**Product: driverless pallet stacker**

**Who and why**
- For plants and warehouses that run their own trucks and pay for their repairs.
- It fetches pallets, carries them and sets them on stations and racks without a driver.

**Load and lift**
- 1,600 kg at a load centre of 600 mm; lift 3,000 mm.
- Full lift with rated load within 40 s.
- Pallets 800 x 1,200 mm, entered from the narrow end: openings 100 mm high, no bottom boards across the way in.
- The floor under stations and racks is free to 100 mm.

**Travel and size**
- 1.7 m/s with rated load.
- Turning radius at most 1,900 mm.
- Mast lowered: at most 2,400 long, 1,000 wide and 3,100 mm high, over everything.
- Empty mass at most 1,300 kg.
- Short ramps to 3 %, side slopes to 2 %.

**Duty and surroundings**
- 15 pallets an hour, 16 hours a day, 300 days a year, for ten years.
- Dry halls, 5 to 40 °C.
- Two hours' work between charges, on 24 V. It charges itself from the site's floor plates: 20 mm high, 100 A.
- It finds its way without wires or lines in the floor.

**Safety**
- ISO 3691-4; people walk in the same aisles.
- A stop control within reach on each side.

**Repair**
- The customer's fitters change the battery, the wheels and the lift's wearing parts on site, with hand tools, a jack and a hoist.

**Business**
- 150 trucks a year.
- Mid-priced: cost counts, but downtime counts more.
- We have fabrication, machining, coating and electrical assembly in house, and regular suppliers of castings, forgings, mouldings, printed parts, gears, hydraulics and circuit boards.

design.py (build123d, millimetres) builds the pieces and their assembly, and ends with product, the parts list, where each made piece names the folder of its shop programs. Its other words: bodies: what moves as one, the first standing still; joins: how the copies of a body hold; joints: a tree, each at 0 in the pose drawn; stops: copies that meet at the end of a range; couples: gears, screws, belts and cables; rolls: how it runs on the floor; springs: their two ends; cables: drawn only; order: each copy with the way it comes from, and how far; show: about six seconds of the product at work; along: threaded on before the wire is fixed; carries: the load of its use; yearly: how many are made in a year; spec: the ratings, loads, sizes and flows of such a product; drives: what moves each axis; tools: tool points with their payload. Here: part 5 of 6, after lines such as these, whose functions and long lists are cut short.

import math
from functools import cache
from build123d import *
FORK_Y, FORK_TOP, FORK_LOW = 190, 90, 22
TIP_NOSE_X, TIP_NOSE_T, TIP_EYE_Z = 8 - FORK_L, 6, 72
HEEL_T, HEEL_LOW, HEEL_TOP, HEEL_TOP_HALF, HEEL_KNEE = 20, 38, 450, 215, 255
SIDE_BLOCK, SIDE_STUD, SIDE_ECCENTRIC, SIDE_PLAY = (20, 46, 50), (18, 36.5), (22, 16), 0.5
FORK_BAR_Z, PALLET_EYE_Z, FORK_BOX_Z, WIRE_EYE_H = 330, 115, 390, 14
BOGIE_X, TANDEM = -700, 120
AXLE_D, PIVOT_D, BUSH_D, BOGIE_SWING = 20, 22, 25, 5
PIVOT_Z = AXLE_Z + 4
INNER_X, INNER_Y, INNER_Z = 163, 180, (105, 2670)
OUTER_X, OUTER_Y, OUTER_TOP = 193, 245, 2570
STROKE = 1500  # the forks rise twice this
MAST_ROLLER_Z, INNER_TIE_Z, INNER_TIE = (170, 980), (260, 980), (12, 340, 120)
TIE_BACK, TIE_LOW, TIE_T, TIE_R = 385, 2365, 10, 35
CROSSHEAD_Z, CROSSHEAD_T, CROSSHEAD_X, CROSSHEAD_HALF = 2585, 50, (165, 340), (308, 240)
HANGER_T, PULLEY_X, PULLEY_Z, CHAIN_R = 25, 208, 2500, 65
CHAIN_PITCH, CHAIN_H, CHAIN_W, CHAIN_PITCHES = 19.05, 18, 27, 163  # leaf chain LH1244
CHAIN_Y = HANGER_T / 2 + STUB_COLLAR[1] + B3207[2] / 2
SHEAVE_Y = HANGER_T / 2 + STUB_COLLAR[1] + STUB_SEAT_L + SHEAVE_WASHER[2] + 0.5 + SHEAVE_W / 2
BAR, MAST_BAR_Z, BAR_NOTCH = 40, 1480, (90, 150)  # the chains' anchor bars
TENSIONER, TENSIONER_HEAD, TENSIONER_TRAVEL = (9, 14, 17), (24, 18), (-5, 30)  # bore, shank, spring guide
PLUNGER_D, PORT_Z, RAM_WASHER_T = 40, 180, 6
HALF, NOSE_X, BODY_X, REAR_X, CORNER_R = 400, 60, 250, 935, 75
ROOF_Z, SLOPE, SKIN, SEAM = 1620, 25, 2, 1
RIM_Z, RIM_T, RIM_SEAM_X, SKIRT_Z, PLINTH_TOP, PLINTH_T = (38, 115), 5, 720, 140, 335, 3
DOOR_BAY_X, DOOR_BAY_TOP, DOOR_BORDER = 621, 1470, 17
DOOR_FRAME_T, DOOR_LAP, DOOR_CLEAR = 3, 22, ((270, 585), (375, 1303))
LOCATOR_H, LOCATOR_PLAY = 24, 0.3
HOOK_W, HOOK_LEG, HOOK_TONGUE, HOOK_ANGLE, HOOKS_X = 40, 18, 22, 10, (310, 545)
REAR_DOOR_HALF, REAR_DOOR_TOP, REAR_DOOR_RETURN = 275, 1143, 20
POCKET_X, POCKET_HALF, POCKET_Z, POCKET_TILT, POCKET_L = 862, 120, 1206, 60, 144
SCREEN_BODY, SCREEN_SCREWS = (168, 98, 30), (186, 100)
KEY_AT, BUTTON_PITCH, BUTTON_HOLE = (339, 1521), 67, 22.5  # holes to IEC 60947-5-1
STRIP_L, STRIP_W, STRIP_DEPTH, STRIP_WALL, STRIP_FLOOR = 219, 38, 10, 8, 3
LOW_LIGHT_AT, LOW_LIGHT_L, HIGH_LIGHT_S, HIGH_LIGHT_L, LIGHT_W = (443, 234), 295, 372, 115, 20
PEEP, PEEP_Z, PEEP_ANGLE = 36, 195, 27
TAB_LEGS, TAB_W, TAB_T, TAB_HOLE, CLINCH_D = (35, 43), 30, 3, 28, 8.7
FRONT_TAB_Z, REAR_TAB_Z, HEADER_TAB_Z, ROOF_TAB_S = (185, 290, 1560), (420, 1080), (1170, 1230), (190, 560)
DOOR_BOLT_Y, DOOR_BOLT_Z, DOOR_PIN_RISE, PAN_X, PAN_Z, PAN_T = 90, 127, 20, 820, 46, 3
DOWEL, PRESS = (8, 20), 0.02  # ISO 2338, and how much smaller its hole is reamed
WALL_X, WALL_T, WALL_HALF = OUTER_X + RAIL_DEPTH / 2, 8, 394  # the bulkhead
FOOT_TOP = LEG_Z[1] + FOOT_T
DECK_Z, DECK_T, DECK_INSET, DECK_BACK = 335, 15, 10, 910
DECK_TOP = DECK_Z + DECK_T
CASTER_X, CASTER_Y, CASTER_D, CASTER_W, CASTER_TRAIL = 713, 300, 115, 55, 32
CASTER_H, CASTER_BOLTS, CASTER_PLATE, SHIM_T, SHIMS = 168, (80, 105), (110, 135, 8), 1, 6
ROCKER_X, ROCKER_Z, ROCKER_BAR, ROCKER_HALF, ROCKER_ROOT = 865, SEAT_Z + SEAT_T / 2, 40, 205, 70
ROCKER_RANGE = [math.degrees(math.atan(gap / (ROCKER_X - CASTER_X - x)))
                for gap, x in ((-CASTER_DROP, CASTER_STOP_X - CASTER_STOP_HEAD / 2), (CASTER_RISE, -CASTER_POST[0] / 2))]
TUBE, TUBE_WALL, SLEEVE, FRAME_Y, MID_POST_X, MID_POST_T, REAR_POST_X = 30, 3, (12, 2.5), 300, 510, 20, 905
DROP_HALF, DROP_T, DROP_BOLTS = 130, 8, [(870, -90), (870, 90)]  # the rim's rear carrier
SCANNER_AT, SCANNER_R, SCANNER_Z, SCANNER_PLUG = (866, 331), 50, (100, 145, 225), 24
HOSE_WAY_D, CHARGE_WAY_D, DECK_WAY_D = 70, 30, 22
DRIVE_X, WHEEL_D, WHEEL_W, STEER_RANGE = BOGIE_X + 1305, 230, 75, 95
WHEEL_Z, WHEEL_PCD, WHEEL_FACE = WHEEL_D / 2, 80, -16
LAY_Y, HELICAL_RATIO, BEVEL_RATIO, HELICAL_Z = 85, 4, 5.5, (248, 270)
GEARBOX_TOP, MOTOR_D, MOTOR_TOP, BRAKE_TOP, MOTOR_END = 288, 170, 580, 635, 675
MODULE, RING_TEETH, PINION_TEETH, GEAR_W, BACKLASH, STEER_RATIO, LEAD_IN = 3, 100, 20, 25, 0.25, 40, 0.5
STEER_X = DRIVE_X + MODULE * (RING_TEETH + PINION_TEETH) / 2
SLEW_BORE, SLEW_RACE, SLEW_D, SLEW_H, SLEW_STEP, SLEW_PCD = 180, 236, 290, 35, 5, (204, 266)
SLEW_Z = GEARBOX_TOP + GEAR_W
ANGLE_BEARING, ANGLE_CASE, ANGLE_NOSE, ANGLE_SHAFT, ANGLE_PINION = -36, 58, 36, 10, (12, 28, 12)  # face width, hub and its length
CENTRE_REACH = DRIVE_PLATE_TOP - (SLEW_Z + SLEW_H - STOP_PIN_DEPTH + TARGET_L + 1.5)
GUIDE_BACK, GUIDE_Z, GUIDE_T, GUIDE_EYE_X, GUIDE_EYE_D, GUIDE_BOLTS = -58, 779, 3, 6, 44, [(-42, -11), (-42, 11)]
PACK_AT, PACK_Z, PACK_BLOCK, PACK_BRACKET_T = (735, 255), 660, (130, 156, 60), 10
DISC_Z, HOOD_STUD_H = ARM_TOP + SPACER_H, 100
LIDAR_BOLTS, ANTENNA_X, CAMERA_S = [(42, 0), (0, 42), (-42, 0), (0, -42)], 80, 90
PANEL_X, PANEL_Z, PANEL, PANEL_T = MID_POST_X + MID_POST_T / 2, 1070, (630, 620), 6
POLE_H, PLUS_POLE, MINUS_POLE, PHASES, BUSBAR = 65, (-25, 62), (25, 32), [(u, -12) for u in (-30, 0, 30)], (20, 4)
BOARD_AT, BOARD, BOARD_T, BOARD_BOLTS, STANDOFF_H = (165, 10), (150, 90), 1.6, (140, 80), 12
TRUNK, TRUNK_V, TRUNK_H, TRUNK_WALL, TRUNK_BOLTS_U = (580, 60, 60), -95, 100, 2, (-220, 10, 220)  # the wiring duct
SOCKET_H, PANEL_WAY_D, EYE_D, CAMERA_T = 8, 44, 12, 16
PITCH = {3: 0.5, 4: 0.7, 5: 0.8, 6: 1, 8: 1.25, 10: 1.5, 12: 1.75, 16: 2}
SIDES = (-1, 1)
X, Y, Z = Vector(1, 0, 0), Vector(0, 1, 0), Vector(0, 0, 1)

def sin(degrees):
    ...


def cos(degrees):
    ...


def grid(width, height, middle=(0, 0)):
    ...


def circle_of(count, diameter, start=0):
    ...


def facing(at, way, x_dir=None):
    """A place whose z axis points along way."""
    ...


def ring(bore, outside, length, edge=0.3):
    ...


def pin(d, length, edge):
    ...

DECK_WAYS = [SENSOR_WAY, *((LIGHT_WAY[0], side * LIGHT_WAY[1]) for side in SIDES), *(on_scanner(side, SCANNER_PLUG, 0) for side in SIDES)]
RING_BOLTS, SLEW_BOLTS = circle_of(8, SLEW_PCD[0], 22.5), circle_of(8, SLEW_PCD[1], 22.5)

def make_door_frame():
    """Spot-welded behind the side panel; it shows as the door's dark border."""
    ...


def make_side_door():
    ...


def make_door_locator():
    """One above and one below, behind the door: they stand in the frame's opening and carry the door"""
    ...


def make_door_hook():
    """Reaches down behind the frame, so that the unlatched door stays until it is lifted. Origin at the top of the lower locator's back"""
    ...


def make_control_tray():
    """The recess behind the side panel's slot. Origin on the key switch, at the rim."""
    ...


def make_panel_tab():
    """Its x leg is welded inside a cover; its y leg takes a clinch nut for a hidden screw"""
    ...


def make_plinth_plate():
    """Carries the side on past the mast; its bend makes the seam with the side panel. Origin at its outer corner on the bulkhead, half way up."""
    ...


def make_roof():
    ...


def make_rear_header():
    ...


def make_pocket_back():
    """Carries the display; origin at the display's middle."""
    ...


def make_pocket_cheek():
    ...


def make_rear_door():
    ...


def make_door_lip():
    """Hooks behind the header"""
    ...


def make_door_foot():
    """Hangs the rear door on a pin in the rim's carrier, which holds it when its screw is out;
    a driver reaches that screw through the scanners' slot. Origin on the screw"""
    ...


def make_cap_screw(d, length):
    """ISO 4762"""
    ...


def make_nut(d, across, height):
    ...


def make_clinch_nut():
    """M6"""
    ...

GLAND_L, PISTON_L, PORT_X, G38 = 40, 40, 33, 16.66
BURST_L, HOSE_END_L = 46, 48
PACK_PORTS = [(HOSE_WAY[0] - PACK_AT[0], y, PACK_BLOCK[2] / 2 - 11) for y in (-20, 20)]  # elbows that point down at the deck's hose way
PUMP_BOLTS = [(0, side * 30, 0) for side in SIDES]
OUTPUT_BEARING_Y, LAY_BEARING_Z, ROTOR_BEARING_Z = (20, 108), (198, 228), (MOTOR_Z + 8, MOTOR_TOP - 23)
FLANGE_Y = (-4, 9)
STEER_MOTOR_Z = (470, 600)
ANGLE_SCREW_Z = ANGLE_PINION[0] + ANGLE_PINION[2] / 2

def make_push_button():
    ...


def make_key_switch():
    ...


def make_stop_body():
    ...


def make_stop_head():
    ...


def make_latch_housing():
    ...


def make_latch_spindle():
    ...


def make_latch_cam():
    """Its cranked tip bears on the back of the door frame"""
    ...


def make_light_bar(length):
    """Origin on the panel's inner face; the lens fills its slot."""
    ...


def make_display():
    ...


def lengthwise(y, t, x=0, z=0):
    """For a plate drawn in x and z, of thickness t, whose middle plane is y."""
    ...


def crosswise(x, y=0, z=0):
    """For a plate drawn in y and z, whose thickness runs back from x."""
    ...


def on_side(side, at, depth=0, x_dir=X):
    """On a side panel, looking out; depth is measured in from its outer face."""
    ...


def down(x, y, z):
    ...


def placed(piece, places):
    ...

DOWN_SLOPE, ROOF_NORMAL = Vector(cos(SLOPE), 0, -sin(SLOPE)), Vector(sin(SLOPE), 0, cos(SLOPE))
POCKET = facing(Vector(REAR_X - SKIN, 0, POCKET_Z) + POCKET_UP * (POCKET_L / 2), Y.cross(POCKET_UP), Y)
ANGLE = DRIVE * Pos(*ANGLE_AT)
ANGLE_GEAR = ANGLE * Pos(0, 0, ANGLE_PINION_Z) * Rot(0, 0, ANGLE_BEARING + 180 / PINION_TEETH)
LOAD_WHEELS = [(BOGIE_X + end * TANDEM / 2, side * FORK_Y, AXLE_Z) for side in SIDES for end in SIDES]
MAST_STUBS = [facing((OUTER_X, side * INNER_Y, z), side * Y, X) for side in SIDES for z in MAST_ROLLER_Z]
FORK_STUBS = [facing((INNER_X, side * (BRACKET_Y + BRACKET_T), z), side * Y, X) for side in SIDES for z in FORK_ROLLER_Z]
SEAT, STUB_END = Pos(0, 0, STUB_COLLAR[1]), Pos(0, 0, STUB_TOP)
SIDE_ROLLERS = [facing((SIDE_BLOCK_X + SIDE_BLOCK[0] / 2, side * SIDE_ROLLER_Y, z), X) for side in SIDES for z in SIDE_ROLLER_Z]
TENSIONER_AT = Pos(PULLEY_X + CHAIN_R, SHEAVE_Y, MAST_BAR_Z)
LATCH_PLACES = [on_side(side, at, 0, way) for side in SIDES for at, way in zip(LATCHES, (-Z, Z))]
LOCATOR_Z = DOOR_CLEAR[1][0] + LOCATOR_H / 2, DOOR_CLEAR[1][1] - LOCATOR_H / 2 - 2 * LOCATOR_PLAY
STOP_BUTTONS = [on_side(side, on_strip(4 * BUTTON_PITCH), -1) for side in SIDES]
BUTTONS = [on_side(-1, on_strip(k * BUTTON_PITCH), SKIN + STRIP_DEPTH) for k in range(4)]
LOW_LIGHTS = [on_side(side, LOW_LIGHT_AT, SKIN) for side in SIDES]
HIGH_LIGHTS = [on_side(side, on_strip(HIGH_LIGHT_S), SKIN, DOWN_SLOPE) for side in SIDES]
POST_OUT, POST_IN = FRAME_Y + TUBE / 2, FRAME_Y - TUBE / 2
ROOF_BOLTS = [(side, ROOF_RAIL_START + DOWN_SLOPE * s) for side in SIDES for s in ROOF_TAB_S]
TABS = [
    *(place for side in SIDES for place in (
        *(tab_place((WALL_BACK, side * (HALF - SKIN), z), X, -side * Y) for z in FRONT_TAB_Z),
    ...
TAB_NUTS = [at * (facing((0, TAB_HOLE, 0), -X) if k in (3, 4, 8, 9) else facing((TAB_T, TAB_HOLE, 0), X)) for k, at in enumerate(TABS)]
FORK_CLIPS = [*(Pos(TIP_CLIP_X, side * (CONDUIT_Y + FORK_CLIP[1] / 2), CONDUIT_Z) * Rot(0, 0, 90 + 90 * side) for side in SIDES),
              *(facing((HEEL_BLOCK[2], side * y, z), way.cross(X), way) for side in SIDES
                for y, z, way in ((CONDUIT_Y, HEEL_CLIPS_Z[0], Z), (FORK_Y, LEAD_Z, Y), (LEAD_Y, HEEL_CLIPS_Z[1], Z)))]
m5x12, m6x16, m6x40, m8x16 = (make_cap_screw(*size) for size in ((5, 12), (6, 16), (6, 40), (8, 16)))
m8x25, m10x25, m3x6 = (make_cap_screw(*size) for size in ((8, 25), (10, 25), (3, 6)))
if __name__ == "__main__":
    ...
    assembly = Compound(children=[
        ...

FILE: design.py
        *placed(make_door_frame(), [lengthwise(side * (HALF - SKIN - DOOR_FRAME_T / 2), DOOR_FRAME_T) for side in SIDES]),  # Door frame
        *placed(make_side_door(), [lengthwise(side * (HALF - SKIN / 2), SKIN) for side in SIDES]),  # Side door
        *placed(make_door_locator(), [lengthwise(side * (HALF - SKIN - DOOR_FRAME_T / 2), DOOR_FRAME_T, sum(DOOR_CLEAR[0]) / 2, z) for side in SIDES for z in LOCATOR_Z]),  # Door locator
        *placed(make_door_hook(), [Pos(x, side * (HALF - SKIN - DOOR_FRAME_T), DOOR_CLEAR[1][0] + LOCATOR_H) * Rot(0, 0, -90 * side) for side in SIDES for x in HOOKS_X]),  # Door hook
        *placed(make_latch_housing(), LATCH_PLACES),  # Latch housing
        *placed(make_latch_spindle(), LATCH_PLACES),  # Latch spindle
        *placed(make_latch_cam(), LATCH_PLACES),  # Latch cam
        *placed(make_cap_screw(6, 10), [at * down(0, 0, -19.1) for at in LATCH_PLACES]),  # Cam screw
        on_side(-1, KEY_AT, SKIN, DOWN_SLOPE) * make_control_tray(),  # Control tray-1
        BUTTONS[0] * make_key_switch(),  # Key switch-1
        *placed(make_push_button(), BUTTONS[1:]),  # Push button
        *placed(ring(BUTTON_HOLE, 66, 1, 0.2), [at * Pos(0, 0, -1) for at in STOP_BUTTONS]),  # Stop collar
        *placed(make_stop_body(), STOP_BUTTONS),  # Stop button body
        *placed(make_stop_head(), STOP_BUTTONS),  # Stop button head
        *placed(make_nut(22, 27, 6), [at * down(0, 0, -grip) for places, grip in ((LATCH_PLACES, SKIN), (STOP_BUTTONS, SKIN + 1), (BUTTONS, STRIP_FLOOR)) for at in places]),  # Panel nut
        *placed(make_light_bar(LOW_LIGHT_L), LOW_LIGHTS),  # Long light
        *placed(make_light_bar(HIGH_LIGHT_L), HIGH_LIGHTS),  # Short light
        *placed(make_panel_tab(), TABS),  # Panel tab
        *placed(make_clinch_nut(), TAB_NUTS),  # Tab nut
        *placed(make_plinth_plate(), [Pos(WALL_X, side * HALF, (SKIRT_Z + PLINTH_TOP) / 2) * Rot(90 + 90 * side, 0, 0) for side in SIDES]),  # Plinth plate
        *placed(make_cap_screw(6, 20), [facing((WALL_X - PLINTH_T, side * (HALF - SKIN - TAB_HOLE), z), -X) for side in SIDES for z in FRONT_TAB_Z[:2]]),  # Plinth screw
        *placed(m6x16, [facing((WALL_X, side * (HALF - SKIN - TAB_HOLE), FRONT_TAB_Z[2]), -X) for side in SIDES]),  # Front screw
        *placed(m6x40, [*(facing((REAR_POST_X, side * POST_IN, z), -side * Y) for side in SIDES for z in REAR_TAB_Z),
                        *(facing((REAR_POST_X, side * POST_OUT, z), side * Y) for side in SIDES for z in HEADER_TAB_Z),
                        *(facing(at + side * POST_OUT * Y, side * Y) for side, at in ROOF_BOLTS)]),  # Cover screw
        facing((BODY_X, 0, ROOF_Z), ROOF_NORMAL, DOWN_SLOPE) * make_roof(),  # Roof-1
        crosswise(REAR_X - SKIN) * make_rear_header(),  # Rear header-1
        POCKET * make_pocket_back(),  # Pocket back-1
        *placed(make_pocket_cheek(), [lengthwise(side * (POCKET_HALF + SKIN / 2), SKIN) for side in SIDES]),  # Pocket cheek
        POCKET * make_display(),  # Display-1
        *placed(m3x6, [POCKET * down(x, y, -SKIN) for x, y in grid(*SCREEN_SCREWS)]),  # Display screw
        Pos(REAR_X, 0, SKIRT_Z) * make_rear_door(),  # Rear door-1
        crosswise(REAR_X - SKIN - TAB_T, 0, REAR_DOOR_TOP - 10) * make_door_lip(),  # Door lip-1
        *placed(make_door_foot(), [Pos(DECK_BACK, side * DOOR_BOLT_Y, DOOR_BOLT_Z) for side in SIDES]),  # Door foot
        *placed(make_cap_screw(6, 12), [crosswise(DECK_BACK + TAB_T, side * DOOR_BOLT_Y, DOOR_BOLT_Z) for side in SIDES]),  # Door screw
        *placed(pin(*DOWEL, 0.8), [crosswise(DECK_BACK - DROP_T, side * DOOR_BOLT_Y, DOOR_BOLT_Z + DOOR_PIN_RISE) for side in SIDES]),  # Door pin
    ])


# ---------------------------------------------------------------- the product
S355, S235, DC01 = "structural steel S355", "mild steel S235", "steel DC01"
BLACK, GREY, WHITE, ZINC = "#202123 paint", "#3c3d3f paint", "#ecebe9 paint", "zinc steel"


def copies(name, *numbers):
    """copies("Leg", 2) names both legs; copies("Leg", 2, 2) only the second."""
    first, last = numbers if len(numbers) == 2 else (1, *(numbers or (1,)))
    return [f"{name}-{k}" for k in range(first, last + 1)]


def firsts(*names):
    return [f"{name}-1" for name in names]


def made(material, finish, *names):
    return {name: {"folder": name.lower().replace(" ", "_"), "material": material, "finish": finish} for name in names}


def standard(size, *names, **more):
    return {name: {"bought": size, **more} for name in names}


def bought(name, grams, finish="black plastic", material="steel", threads=(), **more):
    return {"bought": name, "grams": grams, "finish": finish, "material": material, **({"threads": list(threads)} if threads else {}), **more}


def thread(d, starts, way, depth, male=False, pitch=None):
    return [{"male": male, "d": d, "pitch": pitch or PITCH[d], "from": list(start), "to": list(Vector(start) + way * depth)} for start in starts]


def grommet(hole, wall, grams):
    return bought(f"grommet {hole - 6} x {hole} for a wall of {wall}", grams, "black rubber", "rubber EPDM")


ORIGIN = [(0, 0, 0)]
M22 = thread(22, ORIGIN, -Z, 22, True, 1.5)
DRIVE_UNIT = "vertical drive unit: AC motor 24 V 2 kW, helical-bevel gearbox 22:1, spring brake 24 V 23 Nm, safety encoder"
STEERING_UNIT = "steering servo motor 24 V 400 W with planetary gearbox 40:1 and absolute encoder"
POWER_PACK = "hydraulic power pack: AC motor 24 V 3 kW, gear pump 2.6 cm3, relief valve 180 bar, proportional lowering valve, 7 l tank"
CYLINDER = "single-acting hydraulic plunger cylinder 40 x 1500, 200 bar"
CASTER = "swivel castor 115 x 55, polyurethane, 600 kg"
CHAIN = f"leaf chain LH1244, 98 kN, {CHAIN_PITCHES} pitches"
LOAD_ROLLER = "load roller 85 x 80, polyurethane cast on a steel hub, for two bearings 6204, 800 kg"
SIDE_ROLLER_UNIT = "cam follower bearing KRE 40 with eccentric collar, M18 x 1.5"
ANGLE_ENCODER = "absolute multiturn encoder 24 V, PL d"

pieces = {
    **made(S355, BLACK, "Foot plate", "Leg", "Leg cheek", "Leg nose", "Bulkhead", "Deck", "Side beam", "Caster post", "Caster seat", "Rocker bar", "Rocker lug",
           "Outer upright", "Top tie", "Mast anchor bar", "Inner upright near", "Inner upright far", "Inner tie", "Crosshead", "Crown plate", "Pulley hanger", "Fork stop", "Roller stub",
           "Heel plate", "Heel block", "Roller bracket", "Fork anchor bar", "Side roller block", "Drive plate"),
    **made(S235, BLACK, "Rim carrier", "Mid post", "Rear post", "Roof rail", "Battery skid", "Battery tray", "Guard post", "Cable duct", "Cable eye", "Cylinder strap",
           "Pulley guard", "Pack bracket", "Scanner bracket", "Head flange", "Head rail", "Head shelf", "Head post", "Head cap", "Frame sleeve", "Cable guide",
           "Cable stay", "Battery keeper", "Cylinder saddle", "Switch vane", "Fork scanner bracket", "Gear guard", "Gear guard end"),
    **made(S355, GREY, "Fork", "Inner doubler", "Outer doubler", "Tip cheek", "Tip nose"),  # the fork is cold-forming S355MC, which bears its bend radius
    **made(S235, GREY, "Fork conduit"),
    **made(DC01, ZINC, "Caster shim"),
    **made(S355, ZINC, "Bogie link"),
    **made("alloy steel 42CrMo4", "blackened steel", "Load axle", "Pivot pin", "Rocker pin", "Ring gear", "Steering pinion", "Chain anchor"),
    **made("steel C45", "blackened steel", "Chain pulley", "Sheave pin"),
    **made("spring steel", "blackened steel", "Caster spring", "Tensioner spring"),
    **made("free-cutting steel 11SMnPb30", ZINC, "Axle ring", "Bearing spacer", "Head spacer"),
    **made("phosphor bronze", "bronze", "Thrust pad"),
    **made("acetal (POM)", "black plastic", "Cable sheave", "Cable tensioner"),
    **made(DC01, WHITE, "Side panel near", "Side panel far", "Side door", "Door locator", "Rear header", "Pocket back", "Pocket cheek", "Rear door", "Panel tab", "Door lip", "Door foot",
           "Door hook", "Plinth plate"),
    **made(S235, WHITE, "Rim", "Rim side", "Rim pan", "Rim lug", "Sensor arm"),
    **made(DC01, "#6c6c72 paint", "Roof", "Door frame"),
    **made("PC", "frosted white translucent", "Guard"),
    **made("ASA", WHITE, "Scanner hood"),
    **made("aluminium 5052-H32", "aluminium", "Electrical plate", "Lidar disc"),
    **made("aluminium 6061-T6", "aluminium", "Control tray"),
    **made("copper", "tin", "Plus busbar", "Minus busbar"),
    **made("FR4", "green plastic", "IO board"),

    # Screws are of class 8.8, and set with medium threadlocker; those that carry current are dry, and kept tight by conical spring washers.
    **standard("ISO4762 M3x6", "Board screw", "Display screw"),
    **standard("ISO4762 M4x12", "Hood screw"),
    **standard("ISO4762 M5x8", "Rail screw", "Duct screw"),
    **standard("ISO4762 M5x10", "Guide screw", "Stay screw"),
    **standard("ISO4762 M5x12", "Module screw", "Lidar screw", "Scanner screw", "Charge screw"),
    **standard("ISO4762 M5x20", "Scanner bracket screw"),
    **standard("ISO4762 M5x30", "Mast switch screw"),
    **standard("ISO4762 M6x10", "Cam screw"),
    **standard("ISO4762 M6x12", "Door screw", finish="blackened steel"),
    **standard("ISO4762 M6x16", "Encoder screw", "Junction screw", "Front screw", "Plate screw", "Angle encoder screw", "Fork scanner screw", "Busbar screw"),
    **standard("ISO4762 M6x20", "Plinth screw"),
    **standard("ISO4762 M6x30", "Disc screw"),
    **standard("ISO4762 M6x40", "Cover screw"),
    **standard("ISO4762 M8x10", "Battery stop screw"),
    **standard("ISO4762 M8x12", "Pan screw"),
    **standard("ISO4762 M8x16", "Collector screw", "Rim screw"),
    **standard("ISO4762 M8x25", "Steering screw", "Battery screw"),
    **standard("ISO4762 M8x30", "Strap screw", finish="blackened steel"),
    **standard("ISO4762 M8x30", "Feed screw"),
    **standard("ISO4762 M8x80", "Pump screw"),
    **standard("ISO4762 M10x20", "Head screw"),
    **standard("ISO4762 M10x25", "Pack screw"),
    **standard("ISO4762 M10x30", "Foot screw", "Caster screw"),
    **standard("ISO4762 M10x40", "Slewing screw"),
    **standard("ISO4762 M10x60", "Ring screw"),
    **standard("ISO4762 M12x25", "Wheel screw"),
    **standard("ISO4762 M12x35", "Drive plate screw"),
    **standard("ISO4762 M12x200", "Caster stop screw"),
    **standard("ISO4762 M16x80", "Plunger screw", finish=ZINC),
    **standard("ISO10642 M5x16", "Tray screw"),
    **standard("ISO7380 M4x8", "Camera screw", finish=WHITE),
    **standard("INSERT M4x6", "Hood insert"),
    **standard("ISO4026 M5x8", "Angle set screw"),
    **standard("ISO4026 M8x20", "Pivot set screw", "Rocker set screw"),
    **standard("ISO4026 M8x45", "Guard stud", finish="blackened steel"),
    **standard("ISO4026 M12x16", "Pad lock screw"),
    **standard("ISO4026 M12x30", "Pad screw"),
    **standard("ISO7040 M8", "Feed nut"),
    **standard("ISO7040 M8", "Guard nut", finish="blackened steel"),
    **standard("ISO4032 M12", "Caster stop nut"),
    **standard("ISO4032 M16", "Anchor nut", "Anchor lock nut"),
    **standard("ISO7089 M8", "Guard washer", finish="blackened steel"),
    **standard("ISO7089 M8", "Lug washer"),
    **standard("ISO7089 M20", "Sheave washer"),
    **standard("CLINCH M6", "Tab nut"),
    **standard("DIN6799 6", "Chain pin clip"),
    **standard("DIN6799 12", "Tensioner clip"),
    **standard("ISO2338 8x20", "Door pin", "Head dowel"),
    **standard("ISO2338 10x30", "Drive plate dowel"),
    **standard("ISO2338 12x20", "Centre target"),
    **standard("GLAND M16", "Cable gland", "Bulkhead gland"),
    **standard("BEARING 6204", "Load bearing inner", "Load bearing outer"),
    "Foot washer": bought("heavy clamping washer 10.5 x 32 x 6", 33, ZINC),
    "Pole washer": bought("heavy washer DIN 7349 6.4 x 17 x 3", 4.6, ZINC),
    "Feed washer": bought("heavy washer DIN 7349 8.4 x 21 x 4", 9, ZINC),
    "Pole spring washer": bought("conical spring washer DIN 6796 6.4 x 14 x 1.5, 2 high when free", 1.4, "blackened steel", "spring steel"),
    "Feed spring washer": bought("conical spring washer DIN 6796 8.4 x 18 x 2, 2.6 high when free", 3.1, "blackened steel", "spring steel"),
    "Anchor split pin": bought("split pin ISO 1234 4 x 32", 3, ZINC, set=True),  # goes in straight, and then its legs are bent apart
    "Chain pin": bought("hardened anchor pin 7.94 for leaf chain LH1244, with head", 15, "steel"),
    "Steering stop pin": bought("hardened dowel pin ISO 8734 12 x 36", 32, "steel"),
    "Plate grommet": grommet(PANEL_WAY_D, PANEL_T, 6),
    "Eye grommet": grommet(EYE_D, TIE_T, 2),
    "Deck grommet": grommet(DECK_WAY_D, DECK_T, 5),
    "Hose grommet": grommet(HOSE_WAY_D, DECK_T, 17),
    "Charge grommet": grommet(CHARGE_WAY_D, DECK_T, 7),
    "Guide grommet": grommet(GUIDE_EYE_D, GUIDE_T, 5),
    "Cable grip": bought("split strain-relief grommet 44, for six cables", 18, "black rubber", "rubber EPDM"),
    "Wiring duct": bought("slotted wiring duct 60 x 60, 580 long", 200, "#8c9094 plastic", "PVC"),
    "Duct lid": bought("clip-on lid for wiring duct 60, 580 long", 90, "#8c9094 plastic", "PVC"),
    "Duct standoff": bought("hexagon standoff M5 x 100, male-female", 42, ZINC, "steel", thread(5, ORIGIN, -Z, 6, True) + thread(5, [(0, 0, TRUNK_H)], -Z, 8)),
    "Cable lug": bought("right-angle crimp lug M8 for 25 to 35 mm2, tinned", 22, "steel", "copper"),
    "Steering lug": bought("right-angle crimp lug M6 for 6 to 10 mm2, tinned", 9, "steel", "copper"),
    "Axle pin": bought("slotted spring pin ISO 8752 5 x 40", 4, "blackened steel", "spring steel"),
    "Side roller nut": bought("thin nut M18 x 1.5", 26, ZINC, threads=thread(SIDE_STUD[0], ORIGIN, Z, 9, pitch=1.5)),
    "Rocker bush": bought("wrapped plain bearing bush 20 x 23 x 21.5, with flange", 21, "bronze", "bronze"),
    "Load hub": bought(LOAD_ROLLER, 1520, "steel"),
    "Load tyre": bought(LOAD_ROLLER, 180, "#2b2b2d rubber", "polyurethane"),
    "Cable clip": bought("self-adhesive cable clip for 4 mm", 1, material="PA6"),
    "Wire eye": bought("draw-wire end fitting M6", 12, "steel", threads=thread(6, ORIGIN, -Z, 8, True)),
    "Conduit bush": bought("cable bush for tube 8 x 1", 0.2, material="TPE"),
    "Duct bush": bought("cable bush for tube 30 x 40", 3, material="TPE"),
    "Pivot bush": bought("wrapped plain bearing bush 22 x 25 x 12", 10, "bronze", "bronze"),
    "Stub circlip": bought("circlip DIN 471 35 x 1.5", 4, "blackened steel", "spring steel", flexible=True),
    "Pinion circlip": bought("circlip DIN 471 22 x 1.2", 2, "blackened steel", "spring steel", flexible=True),
    "Pulley circlip": bought("circlip DIN 472 72 x 2.5", 18, "blackened steel", "spring steel", flexible=True),
    "Pinion key": bought("parallel key DIN 6885 6 x 6 x 20", 6, "steel"),
    "Standoff": bought("hexagon standoff M3 x 12, male-female", 3, "brass", "brass", thread(3, ORIGIN, -Z, 6, True) + thread(3, [(0, 0, STANDOFF_H)], -Z, 8)),
    "Hood standoff": bought("hexagon standoff M4 x 100, male-female", 32, ZINC, "steel", thread(4, ORIGIN, -Z, 6, True) + thread(4, [(0, 0, HOOD_STUD_H)], -Z, 8)),
    "Panel nut": bought("panel nut M22 x 1.5", 10, ZINC, threads=thread(22, ORIGIN, Z, 6, pitch=1.5)),
    "Mounting rail": bought("top-hat rail 35 x 7.5, 280 long", 100, ZINC),
    "Roller inner ring": bought("mast roller bearing 35 x 89.6 x 27, sealed", 230, "steel"),
    "Roller tread": bought("mast roller bearing 35 x 89.6 x 27, sealed", 820, "steel"),
    "Side roller stud": bought(SIDE_ROLLER_UNIT, 150, "steel", threads=thread(SIDE_STUD[0], [(0, 0, -SIDE_STUD[1])], Z, 19, True, 1.5)),
    "Side roller ring": bought(SIDE_ROLLER_UNIT, 120, "steel"),
    "Pulley bearing inner": bought("double-row ball bearing 3207-2RS, 35 x 72 x 27", 150, "steel"),
    "Pulley bearing outer": bought("double-row ball bearing 3207-2RS, 35 x 72 x 27", 290, "steel"),
    "Chain mast end": bought(CHAIN, 2100, "blackened steel"),
    "Chain fork end": bought(CHAIN, 1200, "blackened steel"),
    "Cylinder barrel": bought(CYLINDER, 17000, BLACK, threads=thread(G38, [(PORT_X, 0, PORT_Z - FOOT_TOP)], -X, 12, pitch=1.337) + thread(10, [(0, 0, -15)], Z, 25)),
    "Cylinder plunger": bought(CYLINDER, 15000, "blackened steel", threads=thread(16, [(0, 0, CROSSHEAD_Z - FOOT_TOP)], -Z, 36)),
    "Burst valve": bought("hose burst valve in a long nipple G3/8", 140, ZINC,
                          threads=thread(G38, ORIGIN, -Z, 10, True, 1.337) + thread(G38, [(0, 0, BURST_L)], Z, 12, True, 1.337)),
    "Hose end": bought("crimped end for hose DN8, with swivel nut G3/8", 70, ZINC, threads=thread(G38, ORIGIN, Z, 10, pitch=1.337)),
    "Valve block": bought(POWER_PACK, 3500, "aluminium", "aluminium", thread(10, [(side * 41, PACK_BLOCK[1] / 2, PACK_BLOCK[2] / 2) for side in SIDES], -Y, 16)
                          + thread(8, PUMP_BOLTS, Z, 14) + thread(G38, PACK_PORTS, -Z, 12, True, 1.337)),
    "Pump motor": bought(POWER_PACK, 8500, BLACK),
    "Pump rotor": bought(POWER_PACK, 4500, "steel"),
    "Gear pump": bought(POWER_PACK, 1500, "aluminium", "aluminium"),
    "Oil tank": bought(POWER_PACK, 6500, "#e8e2c8 plastic", "HDPE"),  # with its oil
    "Caster plate": bought(CASTER, 1500, BLACK),
    "Caster fork": bought(CASTER, 1400, BLACK),
    "Caster wheel": bought(CASTER, 1700, "#38383a rubber", "polyurethane"),
    "Gear housing": bought(DRIVE_UNIT, 17000, "#4a5560 paint", "cast iron", thread(10, [(x, y, GEARBOX_TOP) for x, y in RING_BOLTS], -Z, 14)),
    "Output shaft": bought(DRIVE_UNIT, 3600, "steel", threads=thread(12, [(x, FLANGE_Y[0], WHEEL_Z + z) for x, z in circle_of(5, WHEEL_PCD, 90)], Y, 13)),
    "Output seal": bought(DRIVE_UNIT, 25, "black rubber", "rubber NBR"),
    "Wheel side bearing": bought(DRIVE_UNIT, 280, "steel"),  # taper roller bearing 32008
    "Cover side bearing": bought(DRIVE_UNIT, 230, "steel"),  # taper roller bearing 30206
    "Lay shaft": bought(DRIVE_UNIT, 2500, "steel"),
    "Drive bearing": bought(DRIVE_UNIT, 130, "steel"),  # ball bearing 6205
    "Motor frame": bought(DRIVE_UNIT, 5500, "aluminium", "aluminium"),
    "Traction stator": bought(DRIVE_UNIT, 12000, "copper"),
    "Traction rotor": bought(DRIVE_UNIT, 7500, "steel"),
    "Brake body": bought(DRIVE_UNIT, 3400, ZINC, threads=thread(5, [(x, y, BRAKE_TOP) for x, y in GUIDE_BOLTS], -Z, 10)),
    "Brake disc": bought(DRIVE_UNIT, 200, "blackened steel"),
    "Traction encoder": bought(DRIVE_UNIT, 250, material="aluminium"),
    "Drive wheel": bought("drive wheel 230 x 75, polyurethane on iron", 6000, "#4a5560 paint", "cast iron"),
    "Drive tyre": bought("drive wheel 230 x 75, polyurethane on iron", 1200, "#b8742a rubber", "polyurethane"),
    "Slewing inner ring": bought("four-point slewing bearing 180 x 290 x 40, sealed", 4600, "steel"),
    "Slewing outer ring": bought("four-point slewing bearing 180 x 290 x 40, sealed", 5700, "steel",
                                 threads=thread(10, [(x, y, SLEW_STEP + SLEW_H) for x, y in SLEW_BOLTS], -Z, 30)),
    "Steering gearbox": bought(STEERING_UNIT, 2400, "aluminium"),
    "Steering output": bought(STEERING_UNIT, 900, "steel"),
    "Steering stator": bought(STEERING_UNIT, 2000, BLACK),
    "Steering rotor": bought(STEERING_UNIT, 700, "steel"),
    "Steering encoder": bought(STEERING_UNIT, 250, material="aluminium"),
    "Angle encoder": bought(ANGLE_ENCODER, 550, material="aluminium"),
    "Angle shaft": bought(ANGLE_ENCODER, 55, "steel"),
    "Angle pinion": bought("spur gear module 3, 20 teeth, with hub", 290, "blackened steel", threads=thread(5, [(ANGLE_SHAFT / 2, 0, ANGLE_SCREW_Z)], X, (ANGLE_PINION[1] - ANGLE_SHAFT) / 2)),
    "Battery": bought("LiFePO4 battery 24 V 173 Ah with BMS, protection and thermistors", 60000, "#2c4a6e paint"),
    "Battery plug": bought("battery connector 320 A, keyed, with pull handle and fused 15 A pilot pair", 450, "#b02a20 plastic", "PA6"),

    "Charge collector": bought("floor charging collector 24 V 100 A", 1300, material="PA6"),
    "Steering controller": bought("motor controller 24 V 60 A, CAN, safe torque off, key input with precharge", 900, material="aluminium",
                                  threads=thread(6, [(u, v, POLE_H) for u, v in (PLUS_POLE, MINUS_POLE)], -Z, 11)),
    "Power controller": bought("AC motor controller 24 V 280 A, CAN, safe torque off, key input with precharge, brake output", 1100, material="aluminium",
                               threads=thread(6, [(u, v, POLE_H) for u, v in (PLUS_POLE, MINUS_POLE)], -Z, 11)),
    "Main fuse": bought("fuse 300 A 48 V in its holder", 180, material="PA6"),
    "Steering fuse": bought("fuse 40 A 48 V in its holder", 70, material="PA6"),
    "Main contactor": bought("contactor 24 V 300 A with mirror contact", 700, material="PA6"),
    "Charge contactor": bought("contactor 24 V 150 A with mirror contact", 450, material="PA6"),
    "Charge fuse": bought("fuse 125 A 48 V in its holder", 150, material="PA6"),
    "Key relay": bought("power relay 24 V 30 A with fused terminals, rail clip", 180, "#5a6068 plastic", "PC"),
    "Converter": bought("isolated DC-DC converter 24 V to 24 V 300 W, fused outputs", 650, "aluminium", "aluminium"),
    "Navigation computer": bought("fanless navigation computer 24 V 45 W", 1600, material="aluminium"),
    "Sounder": bought("warning sounder 24 V 2 W", 90, material="ABS"),
    "Tilt sensor": bought("two-axis tilt sensor 24 V, PL d", 150, material="PBT"),
    "Safety controller": bought("safety PLC 24 V 8 W, PL e, with two force-guided two-channel relay outputs 4 A, rail clip", 600, "#f2c400 plastic", "PC"),
    "Ethernet switch": bought("Ethernet switch 24 V 4 W, rail clip", 300, "#5a6068 plastic", "PC"),
    "Radio": bought("WLAN client 24 V 6 W, rail clip", 320, "#5a6068 plastic", "PC"),
    "Antenna": bought("WLAN antenna, M12 stud", 60, material="ABS", threads=thread(12, ORIGIN, -Z, 12, True, 1)),
    "Safety scanner": bought("safety laser scanner 24 V 4 W, 275 degrees, PL d", 670, material="aluminium",
                             threads=thread(5, [(-SCANNER_R, side * 22, PEEP_Z - DECK_Z) for side in SIDES], X, 8)),
    "Lidar base": bought("navigation lidar 24 V 10 W, 360 degrees", 1100, material="aluminium", threads=thread(5, [(x, y, 0) for x, y in LIDAR_BOLTS], Z, 8)),
    "Lidar head": bought("navigation lidar 24 V 10 W, 360 degrees", 200, "#2e2e30 plastic", "PC"),
    "Path camera": bought("time-of-flight obstacle camera 24 V 5 W", 150, WHITE, "aluminium", thread(4, [(0, side * 20, 0) for side in SIDES], -Z, 8)),
    "Tip photocell": bought("photocell 24 V with test input, M12 x 1", 25, "steel", threads=thread(12, ORIGIN, -Z, TIP_NOSE_T, True, 1)),
    "Pallet sensor": bought("pallet presence sensor 24 V, M12 x 1", 30, "steel", threads=thread(12, ORIGIN, -Z, HEEL_T - 2, True, 1)),
    "Centre switch": bought("inductive sensor 24 V, 2 mm range, M12 x 1", 30, "steel", threads=thread(12, ORIGIN, -Z, CENTRE_REACH, True, 1)),
    "Mast switch": bought("inductive block sensor 24 V, 15 mm range", 110, material="PBT"),
    "Height encoder": bought("draw-wire encoder 24 V, 3.5 m, two channels, PL d", 600, material="aluminium"),
    "Fork junction box": bought("sensor junction box 24 V, 3 x M12", 200, material="PBT"),
    "Display": bought("touch display 7 inch, 24 V 8 W", 650, "#1c1c1e plastic", "ABS", thread(3, [(x, y, 0) for x, y in grid(*SCREEN_SCREWS)], Z, 5)),
    "Key switch": bought("key switch 22 mm, 24 V 2 A", 70, material="PA6", threads=M22),
    "Push button": bought("lit push button 22 mm, 24 V 2 A", 40, "stainless steel", threads=M22),
    "Stop button body": bought("emergency stop button 22 mm, 24 V 2 A, two break contacts", 50, material="PA6", threads=M22),
    "Stop button head": bought("emergency stop button 22 mm, 24 V 2 A, two break contacts", 15, "#d01010 plastic", "PA6"),
    "Stop collar": bought("emergency stop collar 66 mm", 4, "#d8b010 plastic", "PC"),
    "Long light": bought("LED signal bar 24 V 4 W, 295 mm", 110, "#d8e6ff plastic", "PC"),
    "Short light": bought("LED signal bar 24 V 2 W, 115 mm", 45, "#d8e6ff plastic", "PC"),
    "Latch housing": bought("quarter-turn latch, 60 mm head", 120, "#55565c paint", "zinc", thread(22, ORIGIN, -Z, 16, True, 1.5)),
    "Latch spindle": bought("quarter-turn latch, 60 mm head", 25, "#303034 paint", "zinc", thread(6, [(0, 0, -19)], Z, 13)),
    "Latch cam": bought("cranked latch cam, 76 mm", 40, ZINC),
}


def near_far(name, each=1):
    return [copies(name, each), copies(name, each + 1, 2 * each)]


def one(name, k):
    return f"{name}-{k + 1}"


NAMES, DOUBLERS = ("near", "far"), copies("Inner doubler", 2) + copies("Outer doubler", 2)
bodies = {
    "frame": ["Foot plate-1"],
    "inner mast": [*firsts("Inner upright near", "Inner upright far", "Crosshead", "Crown plate", "Pulley hanger", "Sheave pin", "Sheave washer", "Switch vane"),
                   *copies("Pulley guard", 2), *copies("Inner tie", 2), *copies("Pad screw", 4), *copies("Pad lock screw", 4),
                   *copies("Fork stop", 2), *copies("Roller stub", 4), *copies("Roller stub", 9, 10), *copies("Roller inner ring", 4), *copies("Stub circlip", 4),
                   *copies("Stub circlip", 9, 10), *copies("Thrust pad", 4), *copies("Pulley bearing inner", 2), *copies("Cylinder plunger", 2), *copies("Plunger screw", 2)],
    "carriage": [*firsts("Heel plate", "Fork anchor bar", "Pallet sensor", "Fork junction box", "Wire eye"), *copies("Fork", 2), *DOUBLERS, *copies("Tip cheek", 4),
                 *copies("Tip nose", 2), *copies("Roller bracket", 2), *copies("Side roller block", 4), *copies("Side roller stud", 4), *copies("Tip photocell", 2),
                 *copies("Junction screw", 2), *copies("Roller stub", 5, 8), *copies("Roller inner ring", 5, 8), *copies("Stub circlip", 5, 8),
                 *copies("Chain anchor", 3, 4), *copies("Anchor nut", 5, 8), *copies("Chain pin", 3, 4), *copies("Chain fork end", 2), "Cable gland-2",
                 *copies("Chain pin clip", 3, 4), *copies("Anchor lock nut", 3, 4), *copies("Anchor split pin", 3, 4), *copies("Heel block", 2), *copies("Side roller nut", 4),
                 *copies("Fork conduit", 2), *copies("Conduit bush", 4), *copies("Cable clip", len(FORK_CLIPS))],
    **{f"mast roller {k + 1}": [one("Roller tread", k)] for k in range(8)},
    **{f"side roller {k + 1}": [one("Side roller ring", k)] for k in range(4)},
    **{f"{name} pulley": [one(piece, k) for piece in ("Chain pulley", "Pulley bearing outer", "Pulley circlip")] for k, name in enumerate(NAMES)},
    "cable sheave": ["Cable sheave-1"],
    "cable tensioner": firsts("Cable tensioner", "Tensioner clip", "Cable gland"),
    "drive unit": [*firsts("Gear housing", "Output seal", "Wheel side bearing", "Cover side bearing", "Motor frame", "Traction stator", "Brake body", "Traction encoder",
                           "Ring gear", "Slewing inner ring", "Steering stop pin", "Centre target", "Cable guide", "Guide grommet"),
                   *copies("Drive bearing", 4), *copies("Ring screw", 8), *copies("Guide screw", 2)],
    "drive wheel": [*firsts("Output shaft", "Drive wheel", "Drive tyre"), *copies("Wheel screw", 5)],
    "lay shaft": ["Lay shaft-1"],
    "traction rotor": firsts("Traction rotor", "Brake disc"),
    "steering pinion": firsts("Steering output", "Pinion key", "Steering pinion", "Pinion circlip"),
    "steering rotor": ["Steering rotor-1"],
    "angle pinion": firsts("Angle shaft", "Angle pinion", "Angle set screw"),
    "pump rotor": ["Pump rotor-1"],
    **{f"{name} bogie": [c for piece, each in (("Bogie link", 2), ("Pivot bush", 2), ("Load axle", 2), ("Load bearing inner", 4), ("Axle ring", 4), ("Bearing spacer", 2), ("Axle pin", 4))
                         for c in near_far(piece, each)[k]] for k, name in enumerate(NAMES)},
    **{f"load roller {k + 1}": [one("Load hub", k), one("Load tyre", k), *copies("Load bearing outer", 2 * k + 1, 2 * k + 2)] for k in range(4)},
    "caster rocker": ["Rocker bar-1", *copies("Rocker bush", 2), *copies("Caster seat", 2), *copies("Caster shim", 2 * SHIMS), *copies("Caster plate", 2), *copies("Caster screw", 8)],
    **{f"{name} caster": [one("Caster fork", k)] for k, name in enumerate(NAMES)},
    **{f"{name} caster wheel": [one("Caster wheel", k)] for k, name in enumerate(NAMES)},
}


def joint(name, kind, on, moves, at, axis, **more):
    return {"name": name, "type": kind, "on": on, "moves": moves, "at": list(at), "axis": list(axis), **more}


def spinner(name, on, at, axis, **more):
    return joint(name, "hinge", on, name, at, axis, **more)


joints = [
    joint("steering", "hinge", "frame", "drive unit", (DRIVE_X, 0, SLEW_Z + SLEW_H / 2), Z, range=[-STEER_RANGE, STEER_RANGE]),
    joint("traction", "hinge", "drive unit", "drive wheel", (DRIVE_X, 0, WHEEL_Z), Y),
    joint("mast", "slide", "frame", "inner mast", (OUTER_X, 0, MAST_ROLLER_Z[1]), Z, range=[0, STROKE]),
    joint("forks", "slide", "inner mast", "carriage", (INNER_X, 0, FORK_BAR_Z), Z, range=[0, STROKE]),
    spinner("lay shaft", "drive unit", (DRIVE_X, LAY_Y, LAY_BEARING_Z[1]), Z),
    spinner("traction rotor", "drive unit", (DRIVE_X, 0, ROTOR_BEARING_Z[0]), Z),
    spinner("steering pinion", "frame", (STEER_X, 0, DECK_TOP), Z),
    spinner("steering rotor", "frame", (STEER_X, 0, STEER_MOTOR_Z[0]), Z),
    spinner("angle pinion", "frame", (ANGLE * Pos(0, 0, DECK_TOP)).position, Z),
    spinner("pump rotor", "frame", (*PACK_AT, PACK_Z), Z),  # turns only to lift; oil couples it to the mast
    *(spinner(f"mast roller {k + 1}", "inner mast" if k < 4 else "carriage", (at * SEAT).position, Y) for k, at in enumerate(MAST_STUBS + FORK_STUBS)),
    *(spinner(f"side roller {k + 1}", "carriage", at.position, X) for k, at in enumerate(SIDE_ROLLERS)),
    *(spinner(f"{name} pulley", "inner mast", (PULLEY_X, side * CHAIN_Y, PULLEY_Z), Y) for name, side in zip(NAMES, SIDES)),
    spinner("cable sheave", "inner mast", (PULLEY_X, SHEAVE_Y, PULLEY_Z), Y),
    joint("cable tensioner", "slide", "frame", "cable tensioner", TENSIONER_AT.position + BAR / 2 * Z, Z, range=list(TENSIONER_TRAVEL), holds_by="load"),
    *(spinner(f"{name} bogie", "frame", (BOGIE_X, side * FORK_Y, PIVOT_Z), Y, range=[-BOGIE_SWING, BOGIE_SWING], holds_by="load") for name, side in zip(NAMES, SIDES)),
    *(spinner(f"load roller {k + 1}", f"{NAMES[k // 2]} bogie", at, Y) for k, at in enumerate(LOAD_WHEELS)),
    spinner("caster rocker", "frame", (ROCKER_X, 0, ROCKER_Z), Y, range=ROCKER_RANGE, holds_by="load"),
    *(spinner(f"{name} caster", "caster rocker", (CASTER_X, side * CASTER_Y, CASTER_H - 20), Z) for name, side in zip(NAMES, SIDES)),
    *(spinner(f"{name} caster wheel", f"{name} caster", (CASTER_X + CASTER_TRAIL, side * CASTER_Y, CASTER_D / 2), Y) for name, side in zip(NAMES, SIDES)),
]

couples = [
    {"follows": "forks", "drive": "mast", "ratio": 1, "cable": True},
    {"follows": "lay shaft", "drive": "traction", "ratio": BEVEL_RATIO, "between": firsts("Lay shaft", "Output shaft"), "unit": True},
    {"follows": "traction rotor", "drive": "lay shaft", "ratio": -HELICAL_RATIO, "between": firsts("Traction rotor", "Lay shaft"), "unit": True},
    {"follows": "steering pinion", "drive": "steering", "ratio": -RING_TEETH / PINION_TEETH, "between": firsts("Steering pinion", "Ring gear")},
    {"follows": "angle pinion", "drive": "steering", "ratio": -RING_TEETH / PINION_TEETH, "between": firsts("Angle pinion", "Ring gear")},
    {"follows": "steering rotor", "drive": "steering pinion", "ratio": STEER_RATIO, "between": firsts("Steering rotor", "Steering output"), "unit": True},
]


def joined(how, base, *others):
    return [[other, base, how] for other in others]


def paired(how, these, those):
    """Each of those takes an equal share of these."""
    return [[name, those[k * len(those) // len(these)], how] for k, name in enumerate(these)]


INNER_UPRIGHTS, SIDE_PANELS = firsts("Inner upright near", "Inner upright far"), firsts("Side panel near", "Side panel far")
joins = [
    # Chassis and outer mast: MAG fillet welds, in a fixture
    *joined("weld", "Foot plate-1", *copies("Leg", 2), *copies("Outer upright", 2), "Bulkhead-1"),
    *joined("weld", "Bulkhead-1", *copies("Leg", 2), *copies("Outer upright", 2), *copies("Side beam", 2), *copies("Roof rail", 2), *firsts("Deck", "Mast anchor bar")),
    *paired("weld", copies("Leg cheek", 4), copies("Leg", 2)),
    *paired("weld", copies("Leg cheek", 4), copies("Leg nose", 2)),
    *joined("weld", "Deck-1", *copies("Side beam", 2), *copies("Caster post", 2), *copies("Rocker lug", 2), *copies("Mid post", 2), *copies("Rear post", 2),
            *copies("Battery skid", 2), *copies("Gear guard end", 2), *firsts("Rim carrier", "Gear guard")),
    *joined("weld", "Gear guard-1", *copies("Gear guard end", 2)),
    *joined("weld", "Rocker bar-1", *copies("Caster seat", 2)),  # a = 6, above and below
    *joined("weld", "Battery tray-1", *copies("Battery keeper", 2)),
    *paired("weld", copies("Roof rail", 2), copies("Mid post", 2)),
    *paired("weld", copies("Roof rail", 2), copies("Rear post", 2)),
    *paired("weld", copies("Frame sleeve", 8), copies("Rear post", 2)),
    *paired("weld", copies("Frame sleeve", 9, 12), copies("Roof rail", 2)),
    *joined("weld", "Top tie-1", *copies("Outer upright", 2)),
    *joined("weld", "Mast anchor bar-1", *copies("Outer upright", 2)),
    *paired("weld", copies("Guard post", 4), copies("Outer upright", 2)),
    *paired("weld", firsts("Cable eye", "Cable duct"), copies("Outer upright", 2)),
    # Inner mast and carriage: MAG fillet welds, a = 10 on the pulley hanger, a = 8 on the heel blocks and the roller brackets.
    # The forks and their doublers are butt-welded right through, the roots sealed from inside, and the toes on top and round both corners ground smooth
    *(join for upright in INNER_UPRIGHTS for join in joined("weld", upright, *copies("Inner tie", 2), *firsts("Crosshead", "Crown plate"))),
    *joined("weld", "Crosshead-1", *firsts("Pulley hanger", "Switch vane"), *copies("Pulley guard", 2)),
    ["Pulley hanger-1", "Crown plate-1", "weld"],
    *paired("weld", copies("Fork stop", 2), INNER_UPRIGHTS),
    *paired("weld", copies("Roller stub", 10), [*INNER_UPRIGHTS, *copies("Roller bracket", 2), "Pulley hanger-1"]),
    *joined("weld", "Heel plate-1", *copies("Heel block", 2), *copies("Roller bracket", 2)),
    *(join for name in ("Fork", "Inner doubler", "Outer doubler", "Roller bracket") for join in paired("weld", copies(name, 2), copies("Heel block", 2))),
    *(join for name, count in (("Inner doubler", 2), ("Outer doubler", 2), ("Tip cheek", 4), ("Tip nose", 2)) for join in paired("weld", copies(name, count), copies("Fork", 2))),
    *paired("weld", copies("Fork conduit", 2), copies("Fork", 2)),  # TIG tacks, every 100
    *joined("weld", "Fork anchor bar-1", *copies("Roller bracket", 2)),
    *paired("weld", copies("Side roller block", 4), copies("Roller bracket", 2)),
    # Sensor head and rim: MAG; covers: spot welds and TIG, dressed flush
    *joined("weld", "Head flange-1", *copies("Head rail", 2)),
    *joined("weld", "Head shelf-1", *copies("Head rail", 2), "Head post-1"),
    ["Head cap-1", "Head post-1", "weld"],
    *joined("weld", "Rim-1", *copies("Rim side", 2), "Rim pan-1"),
    *paired("weld", copies("Rim lug", 2), copies("Rim side", 2)),
    *paired("weld", copies("Door frame", 2), SIDE_PANELS),
    *paired("weld", copies("Door locator", 4), copies("Side door", 2)),
    *paired("weld", copies("Door hook", 4), copies("Door locator", 4)[::2]),
    *paired("weld", copies("Panel tab", 10), SIDE_PANELS),
    *joined("weld", "Rear header-1", *copies("Panel tab", 11, 14), *copies("Pocket cheek", 2)),
    *joined("weld", "Pocket back-1", *copies("Pocket cheek", 2)),
    *joined("weld", "Roof-1", *copies("Panel tab", 15, 18)),
    *joined("weld", "Rear door-1", *copies("Door foot", 2), "Door lip-1"),
    *paired("glue", copies("Long light", 2), SIDE_PANELS),
    *paired("glue", copies("Short light", 2), SIDE_PANELS),
    ["Control tray-1", "Side panel near-1", "glue"],
    *paired("glue", copies("Cable clip", 2), copies("Fork", 2)),
    *paired("glue", copies("Cable clip", 3, len(FORK_CLIPS)), copies("Heel block", 2)),
    # Fits
    *paired("press", copies("Tab nut", len(TABS)), copies("Panel tab", len(TABS))),
    *paired("press", copies("Load bearing outer", 8), copies("Load hub", 4)),
    *([one("Axle pin", k), one("Bogie link", k // 4 * 2 + k % 2), "press"] for k in range(8)),
    *paired("press", copies("Pivot bush", 4), copies("Bogie link", 4)),
    *paired("press", copies("Roller inner ring", 8) + copies("Pulley bearing inner", 2), copies("Roller stub", 10)),
    *paired("press", copies("Pulley bearing outer", 2), copies("Chain pulley", 2)),
    *joined("press", "Rocker bar-1", *copies("Rocker bush", 2)),
    *paired("press", copies("Conduit bush", 4), 2 * copies("Fork conduit", 2)),
    *joined("press", "Deck-1", *copies("Drive plate dowel", 2)),
    *joined("press", "Top tie-1", *copies("Head dowel", 2)),
    *joined("press", "Rim carrier-1", *copies("Door pin", 2)),
    ["Battery plug-1", "Battery-1", "press"],  # only its contacts grip, and a hand pulls it
    ["Cable grip-1", "Cable stay-1", "press"],
    ["Duct lid-1", "Wiring duct-1", "snap"],
    ["Tensioner clip-1", "Cable tensioner-1", "snap"],
    *paired("snap", copies("Chain pin clip", 4), copies("Chain pin", 4)),
    *paired("linked", copies("Chain mast end", 2) + copies("Chain fork end", 2), copies("Chain pin", 4)),  # the pin passes through the end link
    *joined("press", "Cable duct-1", *copies("Duct bush", 2)),
    *joined("press", "Scanner hood-1", *copies("Hood insert", 3)),  # knurled and melted in
    ["Oil tank-1", "Valve block-1", "press"],  # sold on its O-ring, under a band clamp
    ["Sheave pin-1", "Roller stub-10", "glue"],  # retaining compound
    *joined("press", "Slewing inner ring-1", *firsts("Steering stop pin", "Centre target")),
    *paired("snap", copies("Stub circlip", 10), copies("Roller stub", 10)),
    *paired("snap", copies("Pulley circlip", 2), copies("Chain pulley", 2)),
    ["Pinion circlip-1", "Steering output-1", "snap"],
    *joined("clamp", "Mounting rail-1", *firsts("Key relay", "Safety controller", "Ethernet switch", "Radio")),
]


# ---------------------------------------------------------------- order of assembly
def put(names, way=None, travel=100):
    step = {"put": [names] if isinstance(names, str) else names}
    return {**step, "from": list(way), "travel": travel} if way else step


def led(names, *moves):
    """A piece whose way out of its place has several straight moves."""
    return {**put(names), "path": [list(move) for move in moves]}


def group(name, *steps):
    return {"group": name, "steps": list(steps)}


def outward(*sets, travel=100):
    """Steps for pieces that go on from their own side: sets of copies, each with its near half first."""
    return [put(names[len(names) // 2:] if side > 0 else names[:len(names) // 2], side * Y, travel) for names in sets for side in SIDES]


def inward(names, last):
    """Steps for screws that are reached from their own side, the near half first; last is their way out of the hole."""
    return [led(names[len(names) // 2:] if side > 0 else names[:len(names) // 2], last, side * 300 * Y) for side in SIDES]


def rings(inner, outer, first, last):
    """Both rings of bearings, pair by pair."""
    return [f"{name}-{k}" for k in range(first, last + 1) for name in (inner, outer)]


def bogie_steps(k):
    links, bushes = near_far("Bogie link", 2)[k], near_far("Pivot bush", 2)[k]
    steps = []
    for n in (2 * k + 1, 2 * k + 2):
        steps.append(group(f"load roller {n}", put([f"Load hub-{n}", f"Load tyre-{n}"]), put(f"Bearing spacer-{n}", Y),
                           *outward(rings("Load bearing inner", "Load bearing outer", 2 * n - 1, 2 * n), travel=30),
                           put(f"Load axle-{n}", Y, 130), *outward(copies("Axle ring", 2 * n - 1, 2 * n), travel=30)))
    return [*steps, group(f"{NAMES[k]} bogie", put(links[0]), put(bushes[0], -Y, 30), put(f"@load roller {2 * k + 1}", Y), put(f"@load roller {2 * k + 2}", Y),
                          put(links[1], Y, 30), put(bushes[1], Y, 30), put(near_far("Axle pin", 4)[k], Z, 50)),
            put(f"@{NAMES[k]} bogie", -Z), put(one("Pivot pin", k), SIDES[k] * Y, 160)]


def caster_steps(k):
    return [put(one("Caster stop screw", k), -Z, 350), put(one("Caster stop nut", k), Z, 30),
            *(put(shim, -Z, 200) for shim in reversed(near_far("Caster shim", SHIMS)[k])),
            put([one(piece, k) for piece in ("Caster plate", "Caster fork", "Caster wheel")], -Z, 200), put(near_far("Caster screw", 4)[k], -Z, 200)]


def busbar_steps(name, *feeds):
    return group(name.lower(), put(f"{name}-1"), *(put(copies(piece, *feeds), X) for piece in ("Cable lug", "Lug washer", "Feed screw")),
                 *(put(copies(piece, *feeds), -X) for piece in ("Feed washer", "Feed spring washer", "Feed nut")))


def side_steps(k):
    out, latches = SIDES[k] * Y, (2 * k + 1, 2 * k + 2)
    controls = [put("Control tray-1", Y), put(["Key switch-1", *copies("Push button", 3)], -Y), put(copies("Panel nut", 7, 10), Y)] if k == 0 else []
    door = group(f"{NAMES[k]} door", put(one("Side door", k)), put(copies("Door locator", *latches), -out), put(copies("Door hook", *latches), -out))
    hang_door = {**led(f"@{NAMES[k]} door", 18 * Z, 100 * out), "turn": {"at": [WALL_X, SIDES[k] * (HALF - SKIN), PLINTH_TOP + DOOR_BORDER], "axis": list(X), "angle": -1.5 * SIDES[k]}}
    return door, group(f"{NAMES[k]} side", put(SIDE_PANELS[k]), put(one("Door frame", k), -out), put(near_far("Panel tab", 5)[k][:3], -out), put(near_far("Panel tab", 5)[k][3:], -X, 800),
                 put(near_far("Tab nut", 5)[k][:3], X, 15), put(near_far("Tab nut", 5)[k][3:], out, 15),
                 put([one("Long light", k), one("Short light", k)], -out), *controls, put(one("Stop collar", k), out),
                 put([one("Stop button body", k), one("Stop button head", k)], out), put(f"Panel nut-{5 + k}", -out), hang_door,
                 put(rings("Latch housing", "Latch spindle", *latches), out), put(copies("Panel nut", *latches), -out), put(copies("Latch cam", *latches), -out),
                 put(copies("Cam screw", *latches), -out))


def anchor_steps(first):
    pair = (first, first + 1)
    return [*(group(f"anchor {n}", put(f"Chain anchor-{n}"), put(f"Anchor nut-{2 * n - 1}", -Z, 180)) for n in pair),
            *(put(f"@anchor {n}", Z, 1200) for n in pair), led([f"Anchor nut-{2 * n}" for n in pair], -60 * Z, 700 * X),
            led(copies("Anchor lock nut", *pair), -45 * Z, 700 * X), put(copies("Anchor split pin", *pair), -X, 40)]


def reeving(k):
    """The chain is led over its pulley, and pinned to the anchors on the mast and on the carriage."""
    ends = ((k + 1, X), (k + 3, -X))
    return [{**put([one("Chain mast end", k), one("Chain fork end", k)]), "in_place": "threaded"},
            *(led(f"Chain pin-{n}", 35 * Y, 200 * way) for n, way in ends), *(put(f"Chain pin clip-{n}", -X, 30) for n, _ in ends)]


order = [
    # Chassis with outer mast
    put("Foot plate-1"), put(copies("Leg", 2), -Z), put(copies("Leg cheek", 4), -Z), put(copies("Leg nose", 2), -X), put(copies("Outer upright", 2), Z),
    put("Bulkhead-1", X), put("Mast anchor bar-1", X), put("Top tie-1", X), put([*copies("Guard post", 4), "Cable duct-1"], X), put("Cable eye-1", -Y),
    put("Deck-1", X), put([*copies("Caster post", 2), *copies("Rocker lug", 2), "Rim carrier-1"], -Z, 350),
    group("gear guard", put("Gear guard-1"), *outward(copies("Gear guard end", 2))), put("@gear guard", -Z, 350), put(copies("Side beam", 2), -Z, 350),
    *outward(copies("Mid post", 2), copies("Rear post", 2), travel=150), *outward(copies("Roof rail", 2), travel=150),
    *outward(copies("Frame sleeve", 8), copies("Frame sleeve", 9, 12), travel=50), put(copies("Battery skid", 2), Y, 800),
    put([*copies("Drive plate dowel", 2), *copies("Deck grommet", len(DECK_WAYS)), *firsts("Hose grommet", "Charge grommet")], Z, 30),
    put([*copies("Head dowel", 2), *copies("Door pin", 2)], X, 30),
    led("Bulkhead gland-1", 20 * X, -200 * Y), led(copies("Bulkhead gland", 2, 3), 20 * X, -300 * Z),
    put("Eye grommet-1", Z, 300), led("Duct bush-1", -20 * Z, 700 * X), led("Duct bush-2", 20 * Z, -300 * X),
    # Wheels and drive
    *bogie_steps(0), *bogie_steps(1), put(copies("Pivot set screw", 4), Z, 30),
    group("caster rocker", put("Rocker bar-1"), put(copies("Caster seat", 2), -X), *outward(copies("Rocker bush", 2), travel=30)),
    put(copies("Caster spring", 2), -Z, 350), led("@caster rocker", -60 * Z, -850 * Y), *outward(copies("Rocker pin", 2), travel=200), put(copies("Rocker set screw", 2), X, 60),
    *caster_steps(0), *caster_steps(1),
    put("Charge collector-1", -Z, 150), led(copies("Collector screw", 2), 200 * X, -200 * Z),
    group("steering motor", put(firsts("Steering gearbox", "Steering output", "Steering stator", "Steering rotor", "Steering encoder")), put("Pinion key-1", Vector(cos(9), sin(9), 0), 60)),
    # Both pins are pressed in while the inner ring lies on the anvil, so no force passes the balls or the gearbox
    group("slewing ring", put(firsts("Slewing inner ring", "Slewing outer ring")), put(firsts("Steering stop pin", "Centre target"), Z, 30)),
    group("drive",
          put([*firsts("Gear housing", "Output shaft", "Output seal", "Wheel side bearing", "Cover side bearing", "Lay shaft", "Motor frame", "Traction stator",
                       "Traction rotor", "Brake body", "Brake disc", "Traction encoder"), *copies("Drive bearing", 4)]),
          put(firsts("Drive wheel", "Drive tyre"), -Y, 200), put(copies("Wheel screw", 5), -Y, 150), put("Ring gear-1", Z, 420),
          put("@slewing ring", Z, 400), put(copies("Ring screw", 8), Z, 420), put("Drive plate-1", Z, 350),
          put([*copies("Slewing screw", 8), "Centre switch-1"], Z, 400), put("@steering motor", Z, 400), put(copies("Steering screw", 4), Z, 350),
          put("Steering pinion-1", -Z, 300), put("Pinion circlip-1", -Z, 300),
          put(firsts("Angle encoder", "Angle shaft"), Z, 400), put(copies("Angle encoder screw", 2), Z, 350),
          put("Angle pinion-1", -Z, 300), put("Angle set screw-1", Plane(ANGLE_GEAR).x_dir, 40),
          put("Cable guide-1", -X), put("Guide grommet-1", Z, 30), put(copies("Guide screw", 2), Z, 170)),
    put("@drive", Z, 1700), put(copies("Drive plate screw", 4), Z, 40),
    # Lift
    *outward(copies("Cylinder saddle", 2)), *(led([one("Cylinder barrel", k), one("Cylinder plunger", k)], 20 * Z, side * 200 * Y) for k, side in enumerate(SIDES)),
    put(copies("Foot washer", 2), -Z), put(copies("Foot screw", 2), -Z), *outward(copies("Cylinder strap", 2), copies("Strap screw", 4)),
    led(copies("Burst valve", 2), 60 * X, -300 * Z), led(copies("Hose end", 2), 20 * X, -300 * Z),
